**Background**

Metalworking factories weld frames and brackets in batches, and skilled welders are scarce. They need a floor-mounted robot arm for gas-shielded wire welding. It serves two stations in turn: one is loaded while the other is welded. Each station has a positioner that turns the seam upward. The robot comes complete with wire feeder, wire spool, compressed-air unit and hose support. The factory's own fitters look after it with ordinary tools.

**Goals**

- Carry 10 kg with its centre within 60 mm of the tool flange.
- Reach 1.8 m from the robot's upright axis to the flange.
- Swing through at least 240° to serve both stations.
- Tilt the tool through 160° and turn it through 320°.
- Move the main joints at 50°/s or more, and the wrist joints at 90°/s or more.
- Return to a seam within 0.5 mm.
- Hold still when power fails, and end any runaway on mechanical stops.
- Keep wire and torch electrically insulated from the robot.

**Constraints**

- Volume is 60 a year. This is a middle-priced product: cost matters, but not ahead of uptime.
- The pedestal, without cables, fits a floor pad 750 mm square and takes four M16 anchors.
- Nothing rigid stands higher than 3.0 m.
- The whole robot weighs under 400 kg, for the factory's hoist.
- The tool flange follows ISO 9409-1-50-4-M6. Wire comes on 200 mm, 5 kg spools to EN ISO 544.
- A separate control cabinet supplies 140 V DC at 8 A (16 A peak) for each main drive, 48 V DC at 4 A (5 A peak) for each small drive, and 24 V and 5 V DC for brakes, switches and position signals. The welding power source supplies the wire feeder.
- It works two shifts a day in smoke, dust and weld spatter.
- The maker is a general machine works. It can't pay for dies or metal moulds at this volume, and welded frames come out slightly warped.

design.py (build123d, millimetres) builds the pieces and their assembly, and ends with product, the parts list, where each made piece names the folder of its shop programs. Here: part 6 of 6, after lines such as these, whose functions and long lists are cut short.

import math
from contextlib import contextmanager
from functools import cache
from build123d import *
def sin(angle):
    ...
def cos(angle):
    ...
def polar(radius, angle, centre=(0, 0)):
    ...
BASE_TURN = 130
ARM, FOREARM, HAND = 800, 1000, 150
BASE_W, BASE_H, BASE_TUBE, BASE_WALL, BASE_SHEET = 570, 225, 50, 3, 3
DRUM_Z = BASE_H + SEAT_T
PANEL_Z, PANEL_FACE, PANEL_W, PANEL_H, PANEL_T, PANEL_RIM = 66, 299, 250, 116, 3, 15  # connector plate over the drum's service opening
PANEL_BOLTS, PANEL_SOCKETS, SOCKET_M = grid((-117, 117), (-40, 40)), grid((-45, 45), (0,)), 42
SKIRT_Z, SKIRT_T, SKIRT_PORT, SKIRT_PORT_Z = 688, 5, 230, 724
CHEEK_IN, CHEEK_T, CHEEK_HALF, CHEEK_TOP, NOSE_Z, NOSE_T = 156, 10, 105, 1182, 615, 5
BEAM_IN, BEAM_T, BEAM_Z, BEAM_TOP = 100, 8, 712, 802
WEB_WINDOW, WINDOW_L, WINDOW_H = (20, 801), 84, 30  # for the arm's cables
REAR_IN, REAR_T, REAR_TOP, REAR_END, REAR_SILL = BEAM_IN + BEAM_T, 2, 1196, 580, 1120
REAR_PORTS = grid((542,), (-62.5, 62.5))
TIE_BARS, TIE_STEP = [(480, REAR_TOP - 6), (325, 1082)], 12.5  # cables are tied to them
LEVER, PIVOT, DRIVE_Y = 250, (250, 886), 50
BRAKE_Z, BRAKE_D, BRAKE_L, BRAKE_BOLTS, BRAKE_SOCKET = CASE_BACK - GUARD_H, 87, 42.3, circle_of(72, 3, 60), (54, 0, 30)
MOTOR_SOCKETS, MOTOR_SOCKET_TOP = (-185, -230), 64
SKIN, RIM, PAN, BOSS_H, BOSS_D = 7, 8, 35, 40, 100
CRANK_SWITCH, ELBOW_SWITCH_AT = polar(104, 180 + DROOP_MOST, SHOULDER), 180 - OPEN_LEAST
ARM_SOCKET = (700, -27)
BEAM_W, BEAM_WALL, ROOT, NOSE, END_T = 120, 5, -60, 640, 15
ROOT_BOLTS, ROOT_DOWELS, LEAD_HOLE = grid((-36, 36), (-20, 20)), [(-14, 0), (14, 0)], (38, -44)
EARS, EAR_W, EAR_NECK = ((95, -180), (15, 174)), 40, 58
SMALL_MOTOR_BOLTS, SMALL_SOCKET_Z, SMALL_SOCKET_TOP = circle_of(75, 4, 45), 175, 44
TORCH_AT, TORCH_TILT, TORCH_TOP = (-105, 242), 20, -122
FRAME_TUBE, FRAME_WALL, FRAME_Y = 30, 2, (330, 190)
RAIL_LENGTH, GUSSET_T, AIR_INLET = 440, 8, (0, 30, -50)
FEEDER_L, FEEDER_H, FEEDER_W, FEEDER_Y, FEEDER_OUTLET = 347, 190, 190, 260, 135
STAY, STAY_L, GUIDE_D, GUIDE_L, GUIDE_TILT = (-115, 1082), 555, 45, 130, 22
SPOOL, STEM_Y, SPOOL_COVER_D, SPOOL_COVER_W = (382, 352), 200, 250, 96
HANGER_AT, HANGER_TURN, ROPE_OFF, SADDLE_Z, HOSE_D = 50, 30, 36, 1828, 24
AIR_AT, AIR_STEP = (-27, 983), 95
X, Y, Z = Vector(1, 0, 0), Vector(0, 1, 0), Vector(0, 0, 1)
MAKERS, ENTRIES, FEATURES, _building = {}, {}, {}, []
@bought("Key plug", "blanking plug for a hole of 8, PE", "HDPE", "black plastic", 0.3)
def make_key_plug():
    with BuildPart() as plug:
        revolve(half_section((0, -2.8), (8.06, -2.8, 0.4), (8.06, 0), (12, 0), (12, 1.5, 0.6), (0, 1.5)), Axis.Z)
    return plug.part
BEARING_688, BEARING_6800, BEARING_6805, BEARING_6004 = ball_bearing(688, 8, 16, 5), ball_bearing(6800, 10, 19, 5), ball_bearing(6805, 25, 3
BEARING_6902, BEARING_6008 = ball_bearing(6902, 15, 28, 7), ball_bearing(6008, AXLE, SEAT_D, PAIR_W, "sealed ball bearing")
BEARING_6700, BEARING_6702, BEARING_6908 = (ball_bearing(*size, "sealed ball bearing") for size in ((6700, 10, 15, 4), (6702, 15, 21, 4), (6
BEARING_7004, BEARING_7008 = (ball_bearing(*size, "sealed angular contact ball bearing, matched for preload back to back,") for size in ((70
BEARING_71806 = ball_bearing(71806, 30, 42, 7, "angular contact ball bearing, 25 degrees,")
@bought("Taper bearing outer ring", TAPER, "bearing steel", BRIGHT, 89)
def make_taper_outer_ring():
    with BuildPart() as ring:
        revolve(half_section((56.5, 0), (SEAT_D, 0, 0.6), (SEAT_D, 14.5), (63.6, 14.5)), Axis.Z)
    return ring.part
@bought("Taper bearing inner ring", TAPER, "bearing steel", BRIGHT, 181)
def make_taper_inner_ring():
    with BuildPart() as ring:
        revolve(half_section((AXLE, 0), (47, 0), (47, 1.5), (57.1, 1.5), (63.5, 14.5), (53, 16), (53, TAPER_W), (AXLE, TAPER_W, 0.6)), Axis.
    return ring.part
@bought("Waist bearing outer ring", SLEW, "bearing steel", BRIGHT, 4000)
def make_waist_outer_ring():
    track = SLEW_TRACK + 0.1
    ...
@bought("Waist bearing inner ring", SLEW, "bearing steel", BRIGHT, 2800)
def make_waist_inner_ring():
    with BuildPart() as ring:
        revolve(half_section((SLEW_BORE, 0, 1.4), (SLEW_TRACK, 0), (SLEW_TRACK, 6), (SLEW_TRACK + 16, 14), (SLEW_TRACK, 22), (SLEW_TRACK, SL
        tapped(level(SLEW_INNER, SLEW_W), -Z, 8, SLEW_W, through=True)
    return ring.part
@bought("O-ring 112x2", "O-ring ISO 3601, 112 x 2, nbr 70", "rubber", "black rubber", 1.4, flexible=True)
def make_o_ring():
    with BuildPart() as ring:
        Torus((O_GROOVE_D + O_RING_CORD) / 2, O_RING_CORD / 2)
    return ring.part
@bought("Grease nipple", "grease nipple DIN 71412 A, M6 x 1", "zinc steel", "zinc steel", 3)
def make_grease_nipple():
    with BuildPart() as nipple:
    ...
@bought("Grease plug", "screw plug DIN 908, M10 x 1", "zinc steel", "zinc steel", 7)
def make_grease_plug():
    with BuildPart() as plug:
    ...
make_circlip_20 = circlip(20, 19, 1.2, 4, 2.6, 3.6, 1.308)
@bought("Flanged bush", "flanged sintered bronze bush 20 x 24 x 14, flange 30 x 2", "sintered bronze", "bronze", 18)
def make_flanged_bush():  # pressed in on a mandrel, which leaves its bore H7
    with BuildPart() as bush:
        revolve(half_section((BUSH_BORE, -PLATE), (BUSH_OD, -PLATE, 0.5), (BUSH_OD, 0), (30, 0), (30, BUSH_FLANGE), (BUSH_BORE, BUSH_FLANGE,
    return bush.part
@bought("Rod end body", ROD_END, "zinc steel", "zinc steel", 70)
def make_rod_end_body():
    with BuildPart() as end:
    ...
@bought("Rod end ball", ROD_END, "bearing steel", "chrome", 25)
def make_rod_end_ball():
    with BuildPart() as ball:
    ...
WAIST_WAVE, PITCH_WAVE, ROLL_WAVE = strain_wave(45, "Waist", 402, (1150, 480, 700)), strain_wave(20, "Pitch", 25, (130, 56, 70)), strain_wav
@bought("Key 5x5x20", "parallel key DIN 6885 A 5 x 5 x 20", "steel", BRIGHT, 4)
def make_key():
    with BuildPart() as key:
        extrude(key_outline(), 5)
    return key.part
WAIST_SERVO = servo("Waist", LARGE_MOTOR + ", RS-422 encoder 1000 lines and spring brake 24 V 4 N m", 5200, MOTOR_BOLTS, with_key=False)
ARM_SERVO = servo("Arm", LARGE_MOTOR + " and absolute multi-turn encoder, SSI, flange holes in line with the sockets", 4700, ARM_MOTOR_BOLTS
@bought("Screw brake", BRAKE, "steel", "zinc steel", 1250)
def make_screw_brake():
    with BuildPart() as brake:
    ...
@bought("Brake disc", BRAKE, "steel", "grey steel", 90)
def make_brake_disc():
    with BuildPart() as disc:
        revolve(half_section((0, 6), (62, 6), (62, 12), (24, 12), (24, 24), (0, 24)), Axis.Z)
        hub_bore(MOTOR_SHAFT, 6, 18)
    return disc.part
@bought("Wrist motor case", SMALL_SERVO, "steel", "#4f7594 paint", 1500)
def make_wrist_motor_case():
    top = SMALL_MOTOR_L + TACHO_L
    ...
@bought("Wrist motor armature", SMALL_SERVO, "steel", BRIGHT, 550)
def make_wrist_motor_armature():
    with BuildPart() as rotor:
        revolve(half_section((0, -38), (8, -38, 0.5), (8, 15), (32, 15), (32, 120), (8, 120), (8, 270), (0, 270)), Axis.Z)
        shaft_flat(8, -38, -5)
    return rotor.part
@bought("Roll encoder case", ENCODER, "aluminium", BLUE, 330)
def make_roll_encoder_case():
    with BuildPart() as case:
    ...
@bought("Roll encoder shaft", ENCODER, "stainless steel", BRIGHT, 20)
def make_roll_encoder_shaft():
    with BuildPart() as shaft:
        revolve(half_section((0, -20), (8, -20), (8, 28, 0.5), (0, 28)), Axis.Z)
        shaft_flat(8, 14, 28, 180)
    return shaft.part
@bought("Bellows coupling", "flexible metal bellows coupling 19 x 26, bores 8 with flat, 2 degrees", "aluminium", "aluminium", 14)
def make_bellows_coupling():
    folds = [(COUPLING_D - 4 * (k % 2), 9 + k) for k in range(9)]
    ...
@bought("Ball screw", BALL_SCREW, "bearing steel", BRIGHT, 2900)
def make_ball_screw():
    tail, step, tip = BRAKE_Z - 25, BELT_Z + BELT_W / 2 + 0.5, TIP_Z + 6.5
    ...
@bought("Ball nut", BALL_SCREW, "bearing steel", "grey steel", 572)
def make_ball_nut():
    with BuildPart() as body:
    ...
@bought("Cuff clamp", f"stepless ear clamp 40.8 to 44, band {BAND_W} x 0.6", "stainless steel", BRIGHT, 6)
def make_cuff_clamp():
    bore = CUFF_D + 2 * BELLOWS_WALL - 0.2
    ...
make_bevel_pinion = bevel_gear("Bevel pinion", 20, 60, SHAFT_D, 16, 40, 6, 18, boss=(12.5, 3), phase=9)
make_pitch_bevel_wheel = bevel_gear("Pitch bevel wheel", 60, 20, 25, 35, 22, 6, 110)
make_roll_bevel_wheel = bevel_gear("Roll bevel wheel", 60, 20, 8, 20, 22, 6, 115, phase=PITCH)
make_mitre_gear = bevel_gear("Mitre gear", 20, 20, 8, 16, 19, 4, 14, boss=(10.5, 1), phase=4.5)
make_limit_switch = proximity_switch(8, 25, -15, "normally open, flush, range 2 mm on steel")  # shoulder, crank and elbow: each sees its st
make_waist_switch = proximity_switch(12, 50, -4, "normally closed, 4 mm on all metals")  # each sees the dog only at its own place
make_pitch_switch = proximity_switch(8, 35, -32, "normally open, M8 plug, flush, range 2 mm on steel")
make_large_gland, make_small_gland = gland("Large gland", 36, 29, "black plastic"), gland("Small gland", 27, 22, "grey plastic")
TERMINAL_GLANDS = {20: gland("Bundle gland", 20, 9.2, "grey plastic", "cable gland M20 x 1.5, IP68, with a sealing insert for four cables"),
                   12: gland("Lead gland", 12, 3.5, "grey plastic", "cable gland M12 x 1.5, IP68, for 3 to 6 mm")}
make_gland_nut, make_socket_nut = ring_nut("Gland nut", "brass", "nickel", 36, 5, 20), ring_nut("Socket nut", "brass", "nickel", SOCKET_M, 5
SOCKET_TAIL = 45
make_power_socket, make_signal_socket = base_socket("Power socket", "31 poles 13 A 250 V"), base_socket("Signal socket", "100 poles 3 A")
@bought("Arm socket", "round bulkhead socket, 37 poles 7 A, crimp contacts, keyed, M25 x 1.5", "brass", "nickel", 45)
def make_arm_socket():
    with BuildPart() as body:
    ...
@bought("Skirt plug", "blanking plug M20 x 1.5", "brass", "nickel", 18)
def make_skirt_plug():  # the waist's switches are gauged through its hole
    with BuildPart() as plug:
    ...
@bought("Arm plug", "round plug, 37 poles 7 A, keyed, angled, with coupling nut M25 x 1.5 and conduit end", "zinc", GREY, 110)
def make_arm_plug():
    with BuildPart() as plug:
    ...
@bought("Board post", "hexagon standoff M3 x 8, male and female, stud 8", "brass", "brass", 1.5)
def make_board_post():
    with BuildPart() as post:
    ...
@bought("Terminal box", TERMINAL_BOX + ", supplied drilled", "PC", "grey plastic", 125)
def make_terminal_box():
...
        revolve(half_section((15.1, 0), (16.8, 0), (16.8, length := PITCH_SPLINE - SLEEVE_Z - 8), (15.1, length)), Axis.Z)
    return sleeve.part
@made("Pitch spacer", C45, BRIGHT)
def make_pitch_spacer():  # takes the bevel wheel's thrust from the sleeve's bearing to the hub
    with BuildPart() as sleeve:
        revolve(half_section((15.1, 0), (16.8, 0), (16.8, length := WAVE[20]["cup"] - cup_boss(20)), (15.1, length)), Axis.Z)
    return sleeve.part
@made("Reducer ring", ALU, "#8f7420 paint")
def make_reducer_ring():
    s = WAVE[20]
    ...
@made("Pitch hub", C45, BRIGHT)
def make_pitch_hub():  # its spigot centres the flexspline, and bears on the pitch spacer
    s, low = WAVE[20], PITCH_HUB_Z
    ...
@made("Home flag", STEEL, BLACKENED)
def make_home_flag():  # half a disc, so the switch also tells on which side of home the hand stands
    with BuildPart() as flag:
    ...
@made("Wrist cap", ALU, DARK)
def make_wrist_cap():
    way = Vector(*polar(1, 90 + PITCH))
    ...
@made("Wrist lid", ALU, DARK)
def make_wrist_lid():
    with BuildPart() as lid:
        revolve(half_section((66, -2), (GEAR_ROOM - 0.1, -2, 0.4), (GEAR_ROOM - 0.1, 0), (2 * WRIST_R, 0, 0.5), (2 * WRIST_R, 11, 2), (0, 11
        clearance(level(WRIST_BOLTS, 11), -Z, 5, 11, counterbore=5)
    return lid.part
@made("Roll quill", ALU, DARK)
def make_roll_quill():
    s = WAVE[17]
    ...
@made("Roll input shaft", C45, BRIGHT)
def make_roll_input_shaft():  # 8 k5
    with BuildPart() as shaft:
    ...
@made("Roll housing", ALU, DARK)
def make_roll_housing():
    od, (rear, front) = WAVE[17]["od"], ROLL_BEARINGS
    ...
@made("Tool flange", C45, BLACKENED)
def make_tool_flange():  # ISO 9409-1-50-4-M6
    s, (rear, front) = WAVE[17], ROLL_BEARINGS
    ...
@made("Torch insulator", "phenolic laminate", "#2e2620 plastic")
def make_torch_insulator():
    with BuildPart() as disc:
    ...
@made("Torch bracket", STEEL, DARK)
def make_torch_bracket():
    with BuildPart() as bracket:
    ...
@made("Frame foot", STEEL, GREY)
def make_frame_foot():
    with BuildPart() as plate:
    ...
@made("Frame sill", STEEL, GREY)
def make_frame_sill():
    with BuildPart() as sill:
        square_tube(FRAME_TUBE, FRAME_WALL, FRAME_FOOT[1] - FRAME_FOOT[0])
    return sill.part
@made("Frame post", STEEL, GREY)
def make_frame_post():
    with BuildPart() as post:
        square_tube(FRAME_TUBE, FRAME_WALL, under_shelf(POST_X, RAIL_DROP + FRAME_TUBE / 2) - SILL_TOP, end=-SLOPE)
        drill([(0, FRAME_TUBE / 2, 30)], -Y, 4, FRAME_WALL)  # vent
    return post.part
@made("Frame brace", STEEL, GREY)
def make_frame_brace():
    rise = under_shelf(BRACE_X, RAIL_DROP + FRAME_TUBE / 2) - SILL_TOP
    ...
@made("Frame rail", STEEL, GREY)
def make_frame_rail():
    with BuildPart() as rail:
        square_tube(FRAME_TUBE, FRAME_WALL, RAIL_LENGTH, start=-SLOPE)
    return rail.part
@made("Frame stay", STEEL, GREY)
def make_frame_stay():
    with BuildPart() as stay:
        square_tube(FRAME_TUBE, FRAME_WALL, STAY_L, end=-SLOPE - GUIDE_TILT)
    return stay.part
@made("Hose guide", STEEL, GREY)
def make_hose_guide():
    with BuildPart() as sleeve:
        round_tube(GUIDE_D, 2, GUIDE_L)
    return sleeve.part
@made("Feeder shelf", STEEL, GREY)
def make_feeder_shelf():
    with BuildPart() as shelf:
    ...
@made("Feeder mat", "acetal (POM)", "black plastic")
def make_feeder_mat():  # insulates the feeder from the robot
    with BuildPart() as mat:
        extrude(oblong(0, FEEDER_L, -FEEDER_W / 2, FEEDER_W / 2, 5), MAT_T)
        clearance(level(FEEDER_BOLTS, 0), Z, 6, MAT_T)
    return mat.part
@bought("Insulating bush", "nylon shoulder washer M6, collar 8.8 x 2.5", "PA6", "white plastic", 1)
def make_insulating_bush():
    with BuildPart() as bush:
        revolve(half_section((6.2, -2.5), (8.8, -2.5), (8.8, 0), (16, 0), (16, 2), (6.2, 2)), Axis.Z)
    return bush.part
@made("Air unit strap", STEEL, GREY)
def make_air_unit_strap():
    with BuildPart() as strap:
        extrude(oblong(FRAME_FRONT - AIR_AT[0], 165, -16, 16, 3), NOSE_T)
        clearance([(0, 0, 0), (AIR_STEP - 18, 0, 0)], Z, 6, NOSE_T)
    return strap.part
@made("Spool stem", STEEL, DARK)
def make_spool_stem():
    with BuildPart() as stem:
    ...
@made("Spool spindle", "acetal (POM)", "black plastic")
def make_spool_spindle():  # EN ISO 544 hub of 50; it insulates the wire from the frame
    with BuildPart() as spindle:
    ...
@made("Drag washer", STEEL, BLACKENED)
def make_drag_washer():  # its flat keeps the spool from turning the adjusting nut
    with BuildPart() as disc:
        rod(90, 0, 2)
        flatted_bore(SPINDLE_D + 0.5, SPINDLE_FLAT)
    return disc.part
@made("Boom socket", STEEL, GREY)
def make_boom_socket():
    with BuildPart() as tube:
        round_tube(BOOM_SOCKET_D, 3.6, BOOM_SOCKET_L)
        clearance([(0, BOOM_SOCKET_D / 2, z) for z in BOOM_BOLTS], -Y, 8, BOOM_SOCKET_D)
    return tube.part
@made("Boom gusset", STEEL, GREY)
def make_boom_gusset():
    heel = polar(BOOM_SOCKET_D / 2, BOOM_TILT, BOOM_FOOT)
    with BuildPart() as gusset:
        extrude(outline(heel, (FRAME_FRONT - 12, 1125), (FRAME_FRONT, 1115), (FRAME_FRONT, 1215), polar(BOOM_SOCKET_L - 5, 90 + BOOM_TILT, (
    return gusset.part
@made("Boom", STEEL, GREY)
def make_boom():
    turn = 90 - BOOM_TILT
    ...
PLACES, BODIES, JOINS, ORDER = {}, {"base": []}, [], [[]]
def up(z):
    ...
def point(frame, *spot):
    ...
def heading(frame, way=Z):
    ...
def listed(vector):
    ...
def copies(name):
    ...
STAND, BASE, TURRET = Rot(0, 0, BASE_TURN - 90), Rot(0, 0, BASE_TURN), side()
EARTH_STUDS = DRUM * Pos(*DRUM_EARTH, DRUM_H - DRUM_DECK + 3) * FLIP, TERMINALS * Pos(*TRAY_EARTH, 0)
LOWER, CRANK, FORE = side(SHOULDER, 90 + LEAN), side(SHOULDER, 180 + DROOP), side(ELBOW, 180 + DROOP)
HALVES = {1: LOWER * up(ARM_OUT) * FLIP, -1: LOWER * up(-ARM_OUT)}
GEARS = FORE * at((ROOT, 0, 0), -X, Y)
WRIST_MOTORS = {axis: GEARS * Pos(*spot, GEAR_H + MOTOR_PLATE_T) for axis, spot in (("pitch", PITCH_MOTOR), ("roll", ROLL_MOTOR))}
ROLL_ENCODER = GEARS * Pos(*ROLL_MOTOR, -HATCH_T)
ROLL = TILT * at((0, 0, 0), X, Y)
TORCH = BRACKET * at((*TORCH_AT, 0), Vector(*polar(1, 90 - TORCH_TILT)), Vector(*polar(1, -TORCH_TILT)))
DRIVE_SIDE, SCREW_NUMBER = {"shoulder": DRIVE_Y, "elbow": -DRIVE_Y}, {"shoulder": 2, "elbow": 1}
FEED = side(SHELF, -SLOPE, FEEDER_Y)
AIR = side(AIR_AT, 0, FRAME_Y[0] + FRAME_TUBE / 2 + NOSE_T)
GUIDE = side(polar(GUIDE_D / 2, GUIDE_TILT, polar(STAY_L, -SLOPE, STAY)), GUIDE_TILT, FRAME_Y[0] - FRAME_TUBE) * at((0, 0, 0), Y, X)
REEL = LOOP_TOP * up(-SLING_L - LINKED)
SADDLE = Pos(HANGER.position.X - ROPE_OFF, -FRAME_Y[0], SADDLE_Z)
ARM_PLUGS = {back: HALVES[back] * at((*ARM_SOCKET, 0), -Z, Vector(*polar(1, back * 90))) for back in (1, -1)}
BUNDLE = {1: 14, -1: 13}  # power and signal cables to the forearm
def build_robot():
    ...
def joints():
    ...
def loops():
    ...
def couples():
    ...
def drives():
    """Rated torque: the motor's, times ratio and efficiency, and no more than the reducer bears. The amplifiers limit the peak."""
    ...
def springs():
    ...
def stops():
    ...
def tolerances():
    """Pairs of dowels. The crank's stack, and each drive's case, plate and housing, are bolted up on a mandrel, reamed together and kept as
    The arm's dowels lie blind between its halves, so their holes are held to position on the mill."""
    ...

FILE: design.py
def parts_list():
    return {name: {**ENTRIES[name], **({"threads": FEATURES[name]["threads"]} if FEATURES[name]["threads"] else {})} for name in PLACES}


# ================================================================ wiring
# The cabinet, which is left out, holds the supplies, the five servo amplifiers, the brake outputs and the stop circuit; its stop button drops the amplifiers' contactor and all brakes.
# Power socket:  waist, shoulder and elbow armatures 140 V 8 A (16 A peak) with earth, pitch and roll armatures 48 V 4 A (5 A peak), three motor brakes 24 V 0.5 A,
#                two screw brakes 24 V 0.8 A, and an earth each for pedestal and turret: harnesses Power and Wrist power.
# Signal socket: each motor's tachogenerator and thermal contact, the encoders of waist, pitch and roll (5 V 0.1 A, RS-422), the absolute encoders of shoulder, elbow and roll (24 V 0.1 A, SSI),
#                and the waist's home switch and two limit switches: harnesses Signal and Wrist signal. Each feedback signal and each thermal contact has a twisted pair.
# Junction board: 24 V 0.1 A, fused, for the limit switches of shoulder, crank and elbow and the pitch's home switch, each with its lamp; it lies in a sealed box.
#                All five limit signals are high within the range, and open the stop circuit when they fall: the arm's three switches are normally open, the waist's normally closed.
# Each screen has a contact of its own in every plug and socket, and is earthed in the cabinet.
COLOURS = "white brown green yellow grey pink blue red black violet grey-pink red-blue".split()
LEAD_COLOURS, SCREEN = ["brown", "blue", "black"], ("screen", "bare", 0)
JACKETS = {"5x1.5 screened robot cable": 9.3, "3x1.5 screened robot cable": 7.6, "4x0.75 screened robot cable": 6.9}
PLUG_PINS = {"M8 3": (1, 3, 4)}  # IEC 60947-5-2: brown, blue, black


def pairs(*names):
    return [name + pole for name in names for pole in "+-"]


SSI_NETS = ["24V", "0V", *pairs("clock", "data")]
COUNTING_NETS = ["5V", "0V", *pairs("enc A", "enc B", "enc Z")]


def end_at(on, by, frame, spot, out, **more):
    return {"on": on, "by": by, "at": point(frame, *spot), "out": listed(heading(frame, out)), **more}


def place_of(copy):
    name, _, number = copy.rpartition("-")
    return PLACES[name][int(number) - 1]


def breakout(frame, spot, along):
    return {"at": point(frame, *spot), "along": listed(heading(frame, Vector(along).normalized()))}


def grip(copy, z=10):
    return {"by": copy, **breakout(place_of(copy), (0, 0, z), Z)}


def clipped(d, number):
    copy = f"Cable clip {d}-{number}"
    return {"by": copy, **breakout(place_of(copy), (0, 0, clip_height(d)), X)}


def led(frame, *spots):
    return [point(frame, *spot) for spot in spots]


def switch_end(copy, by="lead", **more):
    return end_at(copy, by, place_of(copy), (0, 0, -int(copy.rpartition("-")[0].rpartition("x")[2])), -Z, **more)


def cores(axis, nets, colours, amps):
    return [(f"{axis} {net}", colour, load) for net, colour, load in zip(nets, colours, amps)]


def servo_cable(axis):
    if axis in DRIVE_SIDE:
        return "3x1.5 screened robot cable", cores(axis, [*pairs("A"), "PE"], ["brown", "blue", "green-yellow"], [8, 8, 0])
    return "5x1.5 screened robot cable", cores(axis, [*pairs("A", "brake"), "PE"], ["brown", "blue", "black", "grey", "green-yellow"], [8, 8, 0.5, 0.5, 0])


def brake_cable(axis):
    return "2x0.5 robot cable", cores(axis, pairs("brake"), ["brown", "blue"], [0.8, 0.8])


def wrist_cable(axis):
    return "4x0.75 screened robot cable", cores(axis, pairs("A", "brake"), ["brown", "blue", "black", "grey"], [4, 4, 0.5, 0.5])


def feedback_cable(axis):
    nets = SSI_NETS if axis == "SSI" else (SSI_NETS if axis in DRIVE_SIDE else COUNTING_NETS) + pairs("tacho", "thermal")
    return f"{math.ceil(len(nets) / 2)}x2x0.14 screened robot cable", cores(axis, nets, COLOURS, [0.1] * len(nets))


def feedback_plug(axis):
    return "M12 12" if axis in DRIVE_SIDE else "M12 17"


def switch_cable(net, supply="SENS"):
    return "3x0.14 robot cable", list(zip([supply + "_24V", "GND", net], LEAD_COLOURS, [0.02] * 3))


def harness(name, ends, holds, runs, cables, **more):
    """cables: (kind and cores, from, to); the cores, and then the screen, take the pins of each end in turn."""
    taken, made_up = dict.fromkeys(ends, 0), []

    def pin(end, k):
        return str(PLUG_PINS.get(ends[end].get("by"), range(1, 101))[taken[end] + k])

    for (kind, wires), a, b in cables:
        wires = wires + [SCREEN] * ("screened" in kind)
        made_up.append({"kind": kind, **({"d": JACKETS[kind]} if kind in JACKETS else {}), "from": a, "to": b,
                        "cores": [[net, pin(a, k), pin(b, k), colour, amps] for k, (net, colour, amps) in enumerate(wires)]})
        taken[a], taken[b] = taken[a] + len(wires), taken[b] + len(wires)
    return {"name": name, "ends": ends, "holds": holds, "runs": runs, "cables": made_up, **more}


def up_the_arm(back, last):
    """From the rear housing through a cradle and a web, round the shoulder and along an arm half."""
    y = -back * DRIVE_Y
    return {"via": ["rear", 740, [405, -back * 42, 1168], [366, -back * 25, 1110], [372, -back * 20, 1030], [400, -back * 35, 890], [365, y, 815], [300, y, 806], [200, y, 804], "cradle", 213, [WEB_WINDOW[0], -back * (BEAM_IN + BEAM_T / 2), WEB_WINDOW[1]], "deck", 510, [-170, -back * 131, 850], [-160, -back * 131, 990],
                    *led(HALVES[back], (-66, back * 66, 21), (0, back * 66, 21)), "root", 380, *led(HALVES[back], (240, back * 61, 21)), "middle", last, *led(HALVES[back], (560, back * 39, 21)), "arm"], "cover": "ties"}


def trunk_harness(back):
    """Ends and holds that the power and the signal harness have alike."""
    d, k, y = BUNDLE[back], (3 - back) // 2, -back * REAR_PORTS[1][1]
    inlet = "Power socket-1" if back > 0 else "Signal socket-1"
    ends = {"base": end_at("Connector plate-1", "heavy-duty", place_of(inlet), (0, 0, -SOCKET_TAIL), -Z, drawn=inlet, fitted_in_place=True, keyed="by its insert"),
            "arm": end_at(f"{'Near' if back > 0 else 'Far'} arm half-1", "heavy-duty", HALVES[back], (*ARM_SOCKET, 11.5), Vector(-1, 0.5 * (back > 0), 0.35).normalized(), drawn=f"Arm socket-{3 - k}",
                          fitted_in_place=True, keyed="by the turn of its insert"),
            **{axis: end_at(motor, "M17" if back > 0 else feedback_plug(axis), place_of(motor), (MOTOR_SOCKET_TOP, 0, MOTOR_SOCKETS[k - 1]), X, fitted_in_place=True, keyed="by its axis' number")
               for axis, motor in (("waist", "Waist motor-1"), ("shoulder", "Arm motor-1"), ("elbow", "Arm motor-2"))}}
    holds = {"drum": breakout(BASE, (185, PANEL_SOCKETS[k - 1][0], DRUM_Z + PANEL_Z), -X), "port": grip(f"Large gland-{k}"), "sill": grip(f"Large gland-{k + 2}"),
             "rear": {"tie": "Tie bar-1", **breakout(up(TIE_BARS[0][1] - 11), (TIE_BARS[0][0], y, 0), -X)},
             **{axis + " tie": {"tie": "Tie bar-2", **breakout(up(TIE_BARS[1][1] + BASE_SHEET + 4 + back), (TIE_BARS[1][0], -out - back * 25, 0), -X)} for axis, out in DRIVE_SIDE.items()},
             **{name: clipped(d, n) for name, n in zip(("cradle", "deck", "root", "middle"), (1, 4, 2, 3) if back > 0 else (2, 1, 3, 4))}}
    runs = [["base", 68, "drum"], ["sill", 113, [529, y, 1166], "rear"]]
    return ends, holds, runs


def power_harness():
    ends, holds, runs = trunk_harness(1)
    runs += [["drum", 555, *led(BASE, (-60, -45, 305), (-190, -20, 390)), "waist"], {"via": ["drum", 310, *led(BASE, (105, -40, 372)), "port"], "cover": "ties"},
             *[["rear", length, [380, -out, 1148], [358, -out, 1050], axis + " brake"] for (axis, out), length in zip(DRIVE_SIDE.items(), (295, 350))],
             {"via": ["port", 1470, [-160, 400, 420], [120, 430, 420], [410, 180, 620], [525, -30, 920], "sill"], "cover": "conduit 23"},
             ["rear", 195, "shoulder tie", 325, [220, -60, 1125], [125, -50, 1160], "shoulder"], ["rear", 222, "elbow tie", 325, [220, 35, 1125], [125, 48, 1160], "elbow"], up_the_arm(1, 292)]
    for name, place, way in zip(("drum earth", "turret earth"), EARTH_STUDS, (X, -X)):
        ends[name] = end_at(f"Earth stud-{EARTH_STUDS.index(place) + 1}", "ring M6", place, (0, 0, 4), way, row=listed(heading(place)))
    for n, axis in enumerate(DRIVE_SIDE, 1):
        ends[axis + " brake"] = end_at(f"Screw brake-{n}", "M12 4", place_of(f"Screw brake-{n}"), BRAKE_SOCKET, X, fitted_in_place=True, keyed="by its axis' number")
    runs += [["drum", 470, *led(BASE, (60, -10, 320), (10, 100, 400), (-50, 130, 470)), "drum earth"], ["rear", 225, [420, -80, 1160], [385, -85, 1080], "turret earth"]]
    earths = [["PE", f"base.{pin}", f"{name} earth.1", "1.5 mm2 green-yellow flex"] for pin, name in ((29, "drum"), (30, "turret"))]
    cables = [(servo_cable(axis), "base", axis) for axis in ("waist", "shoulder", "elbow")] + [(wrist_cable(axis), "base", "arm") for axis in WRIST_MOTORS]
    cables += [(brake_cable(axis), "base", axis + " brake") for axis in DRIVE_SIDE]
    return harness("Power", ends, holds, runs, cables, wires=earths, after="Arm plug-2")


def signal_harness():
    ends, holds, runs = trunk_harness(-1)
    switches, limits = ("WAIST_HOME", "WAIST_PLUS", "WAIST_MINUS"), {"CRANK_LIMIT": "J3", "ELBOW_LIMIT": "J4"}
    ends |= {ref: {"board": "Junction board-1", "ref": ref, "fitted_in_place": True, "keyed": "by its axis' number"} for ref in ("J1", "J3", "J4", "J5")}
    ends |= {net: switch_end(f"Switch M12x50-{n}") for n, net in enumerate(switches, 1)} | {net: switch_end(f"Switch M8x25-{n}") for n, net in enumerate(limits, 1)}
    holds |= {"inlet": grip("Bundle gland-1"), "terminals": breakout(place_of("Bundle gland-1"), (0, 0, -12), -Z),
              "post": {"tie": "Switch post-1", "after": "Switch M8x25-1", **breakout(up(880), (CRANK_SWITCH[0], REAR_IN + NOSE_T + 2, 0), Z)},
              "pan": {"by": "glue", "on": "Far arm half-1", "after": "@elbow switch", **breakout(HALVES[-1], (15, 66, SKIN + 2), -X)}}
    runs += [["drum", 505, *led(BASE, (-60, 45, 300), (-170, 25, 362)), "waist"], {"via": ["drum", 310, *led(BASE, (105, 40, 372)), "port"], "cover": "ties"},
             ["drum", 570, *led(BASE, (40, 75, 340), (-50, 60, 440), (-72, 28, 540)), switches[0]], ["drum", 495, *led(BASE, (75, 10, 345), (62, -35, 450), (62, -50, 540)), switches[2]],
             ["drum", 480, *led(BASE, (80, 65, 345), (58, 52, 450), (62, 50, 540)), switches[1]],
             ["deck", 350, [-150, 124, 785], [-290, 120, 790], "post", 112, [CRANK_SWITCH[0], 138, 950], "CRANK_LIMIT"],
             ["root", 190, *led(HALVES[-1], (95, -40, 14), (75, 15, 12)), "pan", 105, *led(HALVES[-1], (-35, 58, 10)), "ELBOW_LIMIT"],
             {"via": ["port", 1500, [-240, 360, 400], [-20, 490, 370], [330, 380, 530], [510, 130, 890], "sill"], "cover": "conduit 23"},
             ["rear", 222, "shoulder tie", 360, [200, -20, 1120], [75, -25, 1145], "shoulder"], ["rear", 195, "elbow tie", 360, [200, 80, 1120], [75, 75, 1145], "elbow"],
             ["rear", 145, [446, 80, 1166], [438, 100, 1125], "inlet", 22, "terminals"], *[["terminals", length, ref] for ref, length in (("J1", 80), ("J3", 72), ("J4", 56), ("J5", 41))], up_the_arm(-1, 277)]
    board = "6x0.14 robot cable", list(zip(["+24V", "GND", "SHOULDER_LIMIT", *limits, "PITCH_HOME"], COLOURS, [0.1] * 6))
    cables = [(feedback_cable(axis), "base", axis) for axis in ("waist", "shoulder", "elbow")] + [(feedback_cable(axis), "base", "arm") for axis in (*WRIST_MOTORS, "SSI")]
    cables += [(switch_cable(net, "WAIST"), "base", net) for net in switches] + [(board, "base", "J1"), (switch_cable("PITCH_HOME"), "J5", "arm")]
    cables += [(switch_cable(net), ref, net) for net, ref in limits.items()]
    return harness("Signal", ends, holds, runs, cables, after="Arm plug-2")


def elbow_harness(back):
    """From an arm plug in a conduit past the elbow to an ear of the motor plate."""
    k = (3 - back) // 2
    ends = {"arm": end_at(f"Arm socket-{3 - k}", "heavy-duty", ARM_PLUGS[back], (30, 0, 22), X, drawn=f"Arm plug-{3 - k}", fitted_in_place=True, keyed="by the turn of its insert"),
            **{axis: end_at(f"Wrist motor case-{n}", "M12 power" if back > 0 else feedback_plug(axis), frame, (0, -back * SMALL_SOCKET_TOP, SMALL_SOCKET_Z), Y * -back, fitted_in_place=True, keyed="by its axis' number")
               for n, (axis, frame) in enumerate(WRIST_MOTORS.items(), 1)}}
    return ends, {"ear": grip(f"Small gland-{k}"), "fork": breakout(GEARS, (*EARS[k - 1], 225), Z)}


def wrist_power_harness():
    runs = [{"via": ["arm", 560, "ear"], "cover": "dark grey conduit 17"}, ["ear", 33, "fork"], ["fork", 175, *led(GEARS, (72, -175, 325)), "pitch"],
            ["fork", 260, *led(GEARS, (125, -168, 305), (190, -120, 352)), "roll"]]
    return harness("Wrist power", *elbow_harness(1), runs, [(wrist_cable(axis), "arm", axis) for axis in WRIST_MOTORS])


def wrist_signal_harness():
    ends, holds = elbow_harness(-1)
    ends |= {"SSI": end_at("Roll encoder case-1", "M12 8", ROLL_ENCODER, (44, 0, -22), X, fitted_in_place=True, keyed="by its coding"),
             "PITCH_HOME": switch_end("Switch M8x35-1", "M8 3", fitted_in_place=True)}
    holds |= {"plate": grip("Plate bush-1", 5), "root": grip("Lead bush-1", END_T / 2), "nose": grip("Lead bush-2", END_T / 2)}
    runs = [{"via": ["arm", 505, [-600, 145, 1700], [-650, 110, 1770], [-722, 145, 1815], "ear"], "cover": "dark grey conduit 17"}, ["ear", 33, "fork"],
            ["fork", 215, *led(GEARS, (30, 140, 320)), "pitch"], ["fork", 295, *led(GEARS, (70, 190, 310), (170, 175, 352)), "roll"],
            {"via": ["fork", 660, *led(GEARS, (55, 110, 275), (130, 70, 255), (250, 78, 225), (335, 60, 150), (345, 40, 30)), "SSI"], "cover": "dark grey conduit 10"},
            ["fork", 275, *led(GEARS, (45, 110, 255), (100, 10, 235)), "plate"],
            ["plate", 220, *led(GEARS, (90, -28, 95), (*LEAD_HOLE, 30)), "root", 685, "nose", 380, *led(FORE, (720, 40, 48), (830, 75, 72), (910, 122, 98)), "PITCH_HOME"]]
    cables = [(feedback_cable(axis), "arm", axis) for axis in (*WRIST_MOTORS, "SSI")] + [(switch_cable("PITCH_HOME"), "arm", "PITCH_HOME")]
    return harness("Wrist signal", ends, holds, runs, cables)


def shoulder_switch_harness():
    ends = {"switch": switch_end("Switch M8x25-3"), "J2": {"board": "Junction board-1", "ref": "J2", "fitted_in_place": True, "keyed": "by its axis' number"}}
    holds = {"box": grip("Small gland-3"), "skirt": grip("Small gland-4"), "inlet": grip("Lead gland-1"), **{f"clip{n}": clipped(LEAD_D, n) for n in (1, 2, 3)}}
    runs = [["switch", 120, "box"], {"via": ["box", 325, [-295, -205, 810], [-240, -225, 740], "skirt"], "cover": "dark grey conduit 17"},
            ["skirt", 128, [*polar(169, 236), 730], [*polar(174, 250), 752], "clip1", 137, [*polar(175, 288), 761], "clip2", 205, [*polar(174, 328), 752], [*polar(169, 339), 730], [*polar(195, -15), SKIRT_PORT_Z], "clip3"],
            ["clip3", 515, [345, -30, 765], [412, 0, 830], [420, 0, 920], [372, 0, 1020], [346, 0, 1070], "inlet", 95, [425, -8, 1100], "J2"]]
    return harness("Shoulder switch", ends, holds, runs, [(switch_cable("SHOULDER_LIMIT"), "switch", "J2")], after="Arm plug-2")


def torch_harness():
    y = -FRAME_Y[0]
    return {"name": "Torch hose", "ends": {"feeder": end_at("Feeder chassis-1", "fitting", FEED, (-34, FEEDER_OUTLET, 0), -X), "torch": end_at("Torch-1", "lead", TORCH, (0, 0, TORCH_TOP), -Z)},
            "holds": {"hanger": {"by": "Hose hanger-1", **breakout(SADDLE, (0, 0, 0), -X)}},
            "runs": [["feeder", 1280, [-240, -280, 1358], [-543, y, 1290], [-780, y, 1480], "hanger", 1500, [-1120, y, 1650], [-1330, -120, 1100], "torch"]],
            "cables": [{"kind": "black rubber welding torch hose", "d": HOSE_D, "from": "feeder", "to": "torch"}]}


def supply_harnesses():
    """The welding supply (current, gas and the feeder's control cores) and the air hose hang through the guide."""
    # Both run round the base to a place on the floor that is as far from one end of the waist's swing as from the other; in between, their slack lies on the floor
    def hanging(name, kind, d, start, across, length, *way):
        return {"name": name, "ends": {"unit": start, "floor": {"by": "open", "at": [*polar(1000, BASE_TURN - 37 + across / 10), d / 2], "out": [0, -cos(18), sin(18)]}},
                "holds": {"guide": {"tie": "Hose guide-1", **breakout(GUIDE, (0, across, GUIDE_L / 2 - 10), -Z)}},
                "runs": [["unit", length, *way, "guide", 1960, point(GUIDE, 0, across, -GUIDE_L / 2), [485, -300 + across, 650], [470, -100 + across, 150], [300, 400 + across, 30], "floor"]],
                "cables": [{"kind": kind, "d": d, "from": "unit", "to": "floor"}]}
    return [hanging("Welding supply", "black rubber welding supply hose", 24, end_at("Feeder chassis-1", "fitting", FEED, (FEEDER_L + 16, 32, 50), X), 7, 205),
            hanging("Air hose", "green PU hose", 10, end_at("Air unit body-1", "fitting", AIR, (AIR_STEP + 52, 0, AIR_OUT), X), -13, 345, [300, -350, 1030]),
            {"name": "Blow-out hose", "ends": {"unit": end_at("Air unit body-1", "fitting", AIR, (-AIR_STEP - 40, 0, AIR_OUT), -X),
                                               "feeder": end_at("Feeder chassis-1", "fitting", FEED * Pos(AIR_INLET), (-16, 0, 0), -X)},
             "runs": [["unit", 415, [-205, -345, 995], [-175, -250, 1080], [-165, -212, 1200], "feeder"]], "cables": [{"kind": "black PU hose 6x4", "d": 6, "from": "unit", "to": "feeder"}]}]


def harnesses():
    return [power_harness(), signal_harness(), wrist_power_harness(), wrist_signal_harness(), shoulder_switch_harness(), torch_harness(), *supply_harnesses()]


if __name__ == "__main__":
    build_robot()
    assembly = Compound(children=[
        *copies("Base rail"),  # Base rail
        *copies("Base tie"),  # Base tie
        *copies("Base strut"),  # Base strut
        *copies("Base web"),  # Base web
        *copies("Base side"),  # Base side
        *copies("Base foot"),  # Base foot
        *copies("Seat ring"),  # Seat ring
        *copies("Drum"),  # Drum
        *copies("Neck"),  # Neck
        *copies("Cap screw M10x35"),  # Cap screw M10x35
        *copies("Earth stud"),  # Earth stud
        *copies("Rating plate"),  # Rating plate
        *copies("Button screw M4x10"),  # Button screw M4x10
        *copies("Cap screw M16x35"),  # Cap screw M16x35
        *copies("Large gland"),  # Large gland
        *copies("Reducer pot"),  # Reducer pot
        *copies("Motor mount"),  # Motor mount
        *copies("Lip seal 14x24"),  # Lip seal 14x24
        *copies("O-ring 112x2"),  # O-ring 112x2
        *copies("Waist motor"),  # Waist motor
        *copies("Waist armature"),  # Waist armature
        *copies("Sealing washer"),  # Sealing washer
        *copies("Cap screw M5x20"),  # Cap screw M5x20
        *copies("Key 5x5x20"),  # Key 5x5x20
        *copies("Waist wave generator"),  # Waist wave generator
        *copies("Set screw M5x12"),  # Set screw M5x12
        *copies("Cap screw M6x20"),  # Cap screw M6x20
        *copies("Waist circular spline"),  # Waist circular spline
        *copies("Cap screw M8x35"),  # Cap screw M8x35
        *copies("Waist bearing outer ring"),  # Waist bearing outer ring
        *copies("Waist bearing inner ring"),  # Waist bearing inner ring
        *copies("Waist hub"),  # Waist hub
        *copies("Waist flexspline"),  # Waist flexspline
        *copies("Cap screw M12x30"),  # Cap screw M12x30
        *copies("Seal carrier"),  # Seal carrier
        *copies("Cap screw M8x55"),  # Cap screw M8x55
        *copies("Lip seal 160x185"),  # Lip seal 160x185
        *copies("Hardened pin 12x40"),  # Hardened pin 12x40
        *copies("Stop block"),  # Stop block
        *copies("Cap screw M10x40"),  # Cap screw M10x40
        *copies("Switch M12x50"),  # Switch M12x50
        *copies("Deck"),  # Deck
        *copies("Waist pad"),  # Waist pad
        *copies("Stop dog"),  # Stop dog
        *copies("Skirt"),  # Skirt
        *copies("Nose rib"),  # Nose rib
        *copies("Near beam plate"),  # Near beam plate
        *copies("Far beam plate"),  # Far beam plate
        *copies("Switch post"),  # Switch post
        *copies("Cross plate"),  # Cross plate
        *copies("Nose plate"),  # Nose plate
        *copies("Near cheek"),  # Near cheek
        *copies("Far cheek"),  # Far cheek
        *copies("Anchor post"),  # Anchor post
        *copies("Window liner"),  # Window liner
        *copies("Waist buffer"),  # Waist buffer
        *copies("Cable clip 3.5"),  # Cable clip 3.5
        *copies("Grease nipple"),  # Grease nipple
        *copies("Grease plug"),  # Grease plug
        *copies("Cable clip 13"),  # Cable clip 13
        *copies("Cable clip 14"),  # Cable clip 14
        *copies("Switch M8x25"),  # Switch M8x25
        *copies("Far arm half"),  # Far arm half
        *copies("Lip seal 50x68"),  # Lip seal 50x68
        *copies("Arm socket"),  # Arm socket
        *copies("Dowel 10x40"),  # Dowel 10x40
        *copies("Elbow buffer"),  # Elbow buffer
        *copies("Switch bracket"),  # Switch bracket
        *copies("Button screw M4x12"),  # Button screw M4x12
        *copies("Seal sleeve"),  # Seal sleeve
        *copies("Bell crank"),  # Bell crank
        *copies("Crank pin"),  # Crank pin
        *copies("Countersunk screw M12x25"),  # Countersunk screw M12x25
        *copies("Flanged bush"),  # Flanged bush
        *copies("Crank collar"),  # Crank collar
        *copies("Bearing 6908 outer ring"),  # Bearing 6908 outer ring
        *copies("Bearing 6908 inner ring"),  # Bearing 6908 inner ring
        *copies("Dowel 8x24"),  # Dowel 8x24
        *copies("Ball screw"),  # Ball screw
        *copies("Ball nut"),  # Ball nut
        *copies("Nut yoke"),  # Nut yoke
        *copies("Cap screw M6x25"),  # Cap screw M6x25
        *copies("Elbow bellows"),  # Elbow bellows
        *copies("Nut cuff"),  # Nut cuff
        *copies("Cuff clamp"),  # Cuff clamp
        *copies("End buffer"),  # End buffer
        *copies("Stop washer"),  # Stop washer
        *copies("Bearing 6902 outer ring"),  # Bearing 6902 outer ring
        *copies("Bearing 6902 inner ring"),  # Bearing 6902 inner ring
        *copies("End washer"),  # End washer
        *copies("Cap screw M8x16"),  # Cap screw M8x16
        *copies("Tip cap"),  # Tip cap
        *copies("Elbow tip bellows"),  # Elbow tip bellows
        *copies("Tip cuff"),  # Tip cuff
        *copies("Inner crank"),  # Inner crank
        *copies("Crank spacer"),  # Crank spacer
        *copies("Crank hub"),  # Crank hub
        *copies("Dowel 8x36"),  # Dowel 8x36
        *copies("Cap screw M8x100"),  # Cap screw M8x100
        *copies("Arm lever"),  # Arm lever
        *copies("Fork pin"),  # Fork pin
        *copies("Fork spacer"),  # Fork spacer
        *copies("Fork plate"),  # Fork plate
        *copies("Shoulder bellows"),  # Shoulder bellows
        *copies("Stop spacer"),  # Stop spacer
        *copies("Shoulder tip bellows"),  # Shoulder tip bellows
        *copies("Front crank"),  # Front crank
        *copies("Cap screw M8x30"),  # Cap screw M8x30
        *copies("Forearm beam"),  # Forearm beam
        *copies("Forearm root"),  # Forearm root
        *copies("Forearm nose"),  # Forearm nose
        *copies("Forearm tube"),  # Forearm tube
        *copies("Elbow pad"),  # Elbow pad
        *copies("Button screw M6x10"),  # Button screw M6x10
        *copies("Lead bush"),  # Lead bush
        *copies("Drive shaft"),  # Drive shaft
        *copies("Steady disc"),  # Steady disc
        *copies("Bearing 6700 outer ring"),  # Bearing 6700 outer ring
        *copies("Bearing 6700 inner ring"),  # Bearing 6700 inner ring
        *copies("Button screw M5x12"),  # Button screw M5x12
        *copies("Tube plug"),  # Tube plug
        *copies("Tilt body"),  # Tilt body
        *copies("Roll quill"),  # Roll quill
        *copies("Roll input shaft"),  # Roll input shaft
        *copies("Bearing 688 outer ring"),  # Bearing 688 outer ring
        *copies("Bearing 688 inner ring"),  # Bearing 688 inner ring
        *copies("Mitre gear"),  # Mitre gear
        *copies("Set screw M4x4"),  # Set screw M4x4
        *copies("Cap screw M5x16"),  # Cap screw M5x16
        *copies("Roll wave generator"),  # Roll wave generator
        *copies("Set screw M3x5"),  # Set screw M3x5
        *copies("Set screw M3x4"),  # Set screw M3x4
        *copies("Roll circular spline"),  # Roll circular spline
        *copies("Cap screw M3x12"),  # Cap screw M3x12
        *copies("Roll housing"),  # Roll housing
        *copies("Bearing 71806 outer ring"),  # Bearing 71806 outer ring
        *copies("Bearing 71806 inner ring"),  # Bearing 71806 inner ring
        *copies("Lip seal 33x42"),  # Lip seal 33x42
        *copies("Tool flange"),  # Tool flange
        *copies("Lock nut KM6"),  # Lock nut KM6
        *copies("Roll flexspline"),  # Roll flexspline
        *copies("Cap screw M4x10"),  # Cap screw M4x10
        *copies("Cap screw M4x25"),  # Cap screw M4x25
        *copies("Pitch shaft"),  # Pitch shaft
        *copies("Cross shaft"),  # Cross shaft
        *copies("Hollow trunnion"),  # Hollow trunnion
        *copies("Countersunk screw M4x14"),  # Countersunk screw M4x14
        *copies("Wrist half"),  # Wrist half
        *copies("Dowel 6x16"),  # Dowel 6x16
        *copies("Pitch buffer"),  # Pitch buffer
        *copies("Cap screw M6x60"),  # Cap screw M6x60
        *copies("Bearing 6805 outer ring"),  # Bearing 6805 outer ring
        *copies("Bearing 6805 inner ring"),  # Bearing 6805 inner ring
        *copies("Lock nut KM5"),  # Lock nut KM5
        *copies("Bearing 6800 outer ring"),  # Bearing 6800 outer ring
        *copies("Bearing 6800 inner ring"),  # Bearing 6800 inner ring
        *copies("Pinion spacer"),  # Pinion spacer
        *copies("Bevel pinion"),  # Bevel pinion
        *copies("Pinion shaft"),  # Pinion shaft
        *copies("Set screw M4x3"),  # Set screw M4x3
        *copies("Wheel spacer"),  # Wheel spacer
        *copies("Roll bevel wheel"),  # Roll bevel wheel
        *copies("Set screw M4x6"),  # Set screw M4x6
        *copies("Wrist lid"),  # Wrist lid
        *copies("Input sleeve"),  # Input sleeve
        *copies("Bearing 6702 outer ring"),  # Bearing 6702 outer ring
        *copies("Bearing 6702 inner ring"),  # Bearing 6702 inner ring
        *copies("Ring spacer"),  # Ring spacer
        *copies("Pitch bevel wheel"),  # Pitch bevel wheel
        *copies("Set screw M4x5"),  # Set screw M4x5
        *copies("Pitch wave generator"),  # Pitch wave generator
        *copies("Pitch spacer"),  # Pitch spacer
        *copies("Reducer ring"),  # Reducer ring
        *copies("Pitch circular spline"),  # Pitch circular spline
        *copies("Cap screw M3x16"),  # Cap screw M3x16
        *copies("Pitch hub"),  # Pitch hub
        *copies("Pitch flexspline"),  # Pitch flexspline
        *copies("Dowel 3x8"),  # Dowel 3x8
        *copies("Home flag"),  # Home flag
        *copies("Countersunk screw M4x10"),  # Countersunk screw M4x10
        *copies("Wrist cap"),  # Wrist cap
        *copies("Cap screw M5x50"),  # Cap screw M5x50
        *copies("Switch M8x35"),  # Switch M8x35
        *copies("Countersunk screw M5x20"),  # Countersunk screw M5x20
        *copies("Key plug"),  # Key plug
        *copies("Dowel 8x20"),  # Dowel 8x20
        *copies("Gear case"),  # Gear case
        *copies("Cap screw M10x25"),  # Cap screw M10x25
        *copies("Pulley 20 teeth bore 10"),  # Pulley 20 teeth bore 10
        *copies("Motor plate"),  # Motor plate
        *copies("Plate bush"),  # Plate bush
        *copies("Keeper washer"),  # Keeper washer
        *copies("Shaft cap"),  # Shaft cap
        *copies("Cap screw M4x50"),  # Cap screw M4x50
        *copies("Wrist motor case"),  # Wrist motor case
        *copies("Wrist motor armature"),  # Wrist motor armature
        *copies("Pulley 20 teeth bore 8"),  # Pulley 20 teeth bore 8
        *copies("Nut strip"),  # Nut strip
        *copies("Cap screw M5x25"),  # Cap screw M5x25
        *copies("Pulley 25 teeth bore 8"),  # Pulley 25 teeth bore 8
        *copies("Belt 210"),  # Belt 210
        *copies("Belt 510"),  # Belt 510
        *copies("Coupling shaft"),  # Coupling shaft
        *copies("Bellows coupling"),  # Bellows coupling
        *copies("Hatch"),  # Hatch
        *copies("Roll encoder case"),  # Roll encoder case
        *copies("Roll encoder shaft"),  # Roll encoder shaft
        *copies("Cap screw M5x12"),  # Cap screw M5x12
        *copies("Service lid"),  # Service lid
        *copies("Cap screw M5x30"),  # Cap screw M5x30
        *copies("Side lid"),  # Side lid
        *copies("Small gland"),  # Small gland
        *copies("Stub axle"),  # Stub axle
        *copies("Forearm pin"),  # Forearm pin
        *copies("Near arm half"),  # Near arm half
        *copies("Shoulder cam"),  # Shoulder cam
        *copies("Countersunk screw M3x8"),  # Countersunk screw M3x8
        *copies("Cap screw M10x110"),  # Cap screw M10x110
        *copies("Taper bearing outer ring"),  # Taper bearing outer ring
        *copies("Taper bearing inner ring"),  # Taper bearing inner ring
        *copies("Bearing 7008 outer ring"),  # Bearing 7008 outer ring
        *copies("Bearing 7008 inner ring"),  # Bearing 7008 inner ring
        *copies("Lock nut KM8"),  # Lock nut KM8
        *copies("Elbow cap"),  # Elbow cap
        *copies("Elbow spacer"),  # Elbow spacer
        *copies("Bearing 6008 outer ring"),  # Bearing 6008 outer ring
        *copies("Bearing 6008 inner ring"),  # Bearing 6008 inner ring
        *copies("Preload sleeve"),  # Preload sleeve
        *copies("Link rod"),  # Link rod
        *copies("Bearing 6004 outer ring"),  # Bearing 6004 outer ring
        *copies("Bearing 6004 inner ring"),  # Bearing 6004 inner ring
        *copies("Circlip 20"),  # Circlip 20
        *copies("Shoulder shaft"),  # Shoulder shaft
        *copies("Shaft keeper"),  # Shaft keeper
        *copies("Countersunk screw M8x20"),  # Countersunk screw M8x20
        *copies("Countersunk screw M6x16"),  # Countersunk screw M6x16
        *copies("Drive case"),  # Drive case
        *copies("Dowel 5x12"),  # Dowel 5x12
        *copies("Drive plate"),  # Drive plate
        *copies("Countersunk screw M6x20"),  # Countersunk screw M6x20
        *copies("Cradle foot"),  # Cradle foot
        *copies("Cradle cheek"),  # Cradle cheek
        *copies("Bearing 7004 outer ring"),  # Bearing 7004 outer ring
        *copies("Bearing 7004 inner ring"),  # Bearing 7004 inner ring
        *copies("Bearing retainer"),  # Bearing retainer
        *copies("Stop tube"),  # Stop tube
        *copies("Stop buffer"),  # Stop buffer
        *copies("Cap screw M8x25"),  # Cap screw M8x25
        *copies("Nut spacer"),  # Nut spacer
        *copies("Lock nut KM4"),  # Lock nut KM4
        *copies("Arm motor"),  # Arm motor
        *copies("Arm armature"),  # Arm armature
        *copies("Pulley 55 teeth bore 17"),  # Pulley 55 teeth bore 17
        *copies("Pulley 22 teeth bore 14"),  # Pulley 22 teeth bore 14
        *copies("Belt 390"),  # Belt 390
        *copies("Washer M5"),  # Washer M5
        *copies("Belt housing"),  # Belt housing
        *copies("Screw brake"),  # Screw brake
        *copies("Brake disc"),  # Brake disc
        *copies("Arm post"),  # Arm post
        *copies("Balancer tube"),  # Balancer tube
        *copies("Balancer guide"),  # Balancer guide
        *copies("Button screw M6x12"),  # Button screw M6x12
        *copies("Balancer spring"),  # Balancer spring
        *copies("Balancer rod"),  # Balancer rod
        *copies("Balancer disc"),  # Balancer disc
        *copies("Balancer foot"),  # Balancer foot
        *copies("Rod end body"),  # Rod end body
        *copies("Rod end ball"),  # Rod end ball
        *copies("Nut M12"),  # Nut M12
        *copies("Cap screw M12x35"),  # Cap screw M12x35
        *copies("Cap screw M12x90"),  # Cap screw M12x90
        *copies("Frame foot"),  # Frame foot
        *copies("Frame sill"),  # Frame sill
        *copies("Frame post"),  # Frame post
        *copies("Frame brace"),  # Frame brace
        *copies("Frame rail"),  # Frame rail
        *copies("Frame stay"),  # Frame stay
        *copies("Hose guide"),  # Hose guide
        *copies("Air unit strap"),  # Air unit strap
        *copies("Boom gusset"),  # Boom gusset
        *copies("Boom socket"),  # Boom socket
        *copies("Feeder shelf"),  # Feeder shelf
        *copies("Spool stem"),  # Spool stem
        *copies("Air unit body"),  # Air unit body
        *copies("Gauge case"),  # Gauge case
        *copies("Gauge dial"),  # Gauge dial
        *copies("Air unit bowl"),  # Air unit bowl
        *copies("Cap screw M6x16"),  # Cap screw M6x16
        *copies("Feeder mat"),  # Feeder mat
        *copies("Feeder chassis"),  # Feeder chassis
        *copies("Feeder hood"),  # Feeder hood
        *copies("Insulating bush"),  # Insulating bush
        *copies("Countersunk screw M10x25"),  # Countersunk screw M10x25
        *copies("Spool cover"),  # Spool cover
        *copies("Spool spindle"),  # Spool spindle
        *copies("Cap screw M12x25"),  # Cap screw M12x25
        *copies("Wire spool"),  # Wire spool
        *copies("Spool drag"),  # Spool drag
        *copies("Drag washer"),  # Drag washer
        *copies("Drag spring"),  # Drag spring
        *copies("Drag nut"),  # Drag nut
        *copies("Spool knob"),  # Spool knob
        *copies("Boom"),  # Boom
        *copies("Boom collar"),  # Boom collar
        *copies("Boom cap"),  # Boom cap
        *copies("Cap screw M8x50"),  # Cap screw M8x50
        *copies("Nut M8"),  # Nut M8
        *copies("Eye bolt"),  # Eye bolt
        *copies("Retractor"),  # Retractor
        *copies("Retractor knob"),  # Retractor knob
        *copies("Hanger loop"),  # Hanger loop
        *copies("Hose hanger"),  # Hose hanger
        *copies("Hose saddle"),  # Hose saddle
        *copies("Torch insulator"),  # Torch insulator
        *copies("Washer M6"),  # Washer M6
        *copies("Torch bracket"),  # Torch bracket
        *copies("Torch"),  # Torch
        *copies("Torch nut"),  # Torch nut
        *copies("Rear side"),  # Rear side
        *copies("Board tray"),  # Board tray
        *copies("Lid bar"),  # Lid bar
        *copies("Tie bar"),  # Tie bar
        *copies("Rear wall"),  # Rear wall
        *copies("Gland nut"),  # Gland nut
        *copies("Terminal box"),  # Terminal box
        *copies("Board post"),  # Board post
        *copies("Junction board"),  # Junction board
        *copies("Cap screw M3x6"),  # Cap screw M3x6
        *copies("Bundle gland"),  # Bundle gland
        *copies("Gland nut M20"),  # Gland nut M20
        *copies("Lead gland"),  # Lead gland
        *copies("Gland nut M12"),  # Gland nut M12
        *copies("Switch box"),  # Switch box
        *copies("Skirt plug"),  # Skirt plug
        *copies("Arm plug"),  # Arm plug
        *copies("Arm cover"),  # Arm cover
        *copies("Connector plate"),  # Connector plate
        *copies("Power socket"),  # Power socket
        *copies("Socket nut"),  # Socket nut
        *copies("Signal socket"),  # Signal socket
        *copies("Terminal lid"),  # Terminal lid
        *copies("Rear lid"),  # Rear lid
        *copies("Button screw M5x8"),  # Button screw M5x8
    ])
    product = {
        "name": "Five-axis arc-welding robot, 10 kg",
        "yearly": 60,
        "pieces": parts_list(),
        "bodies": BODIES,
        "joins": JOINS,
        "joints": joints(),
        "loops": loops(),
        "couples": couples(),
        "stops": stops(),
        "springs": springs(),
        "drives": drives(),
        "tools": [{"on": "Tool flange-1", "at": point(ROLL, 0, 0, HAND), "payload_kg": 10}],  # with its centre within 60 of the flange; 6 kg at 200
        "harnesses": harnesses(),
        "cables": [{"d": 2, "finish": "bright steel", "through": [["reel", point(REEL, *ROPE_EXIT), [0, 0, -1]], ["hanger", point(SADDLE, 0, 0, 140), [0, 0, -1]]]},  # the retractor's rope
                   {"d": 1, "finish": "copper", "through": [["turret", point(FEED, *polar(SPOOL_COVER_D / 2 - 4, 290, SPOOL), 3), listed(heading(FEED, Vector(*polar(1, 290))))],
                                                            ["turret", point(FEED, FEEDER_L + 16, FEEDER_OUTLET, 0), listed(heading(FEED, -X))]]}],  # the welding wire
        "order": ORDER[0],
        "tolerances": tolerances(),
        "stands": False,
        "mounted": [f"Base foot-{k}" for k in (1, 2, 3, 4)],
        "spec": {"grams": 340000, "mates": [["Tool flange-1", "PCD 50"]]},  # an estimate: about 300 kg of robot and 40 of welding gear
        "show": [{"move": {"shoulder": -50, "elbow": -10, "pitch": 20}, "seconds": 1.2},
                 {"move": {"waist": 45, "shoulder": -22, "elbow": -25, "pitch": 25, "roll": 90}, "seconds": 1.2},
                 {"move": {"waist": 10, "shoulder": -22, "elbow": -25, "pitch": 25, "roll": -90}, "seconds": 2.5, "steady": True},
                 {"move": {"waist": 0, "shoulder": -30, "elbow": -20, "pitch": -50, "roll": 0}, "seconds": 0.8},
                 {"move": {"shoulder": 0, "elbow": 0, "pitch": 0}, "seconds": 0.8}],
    }
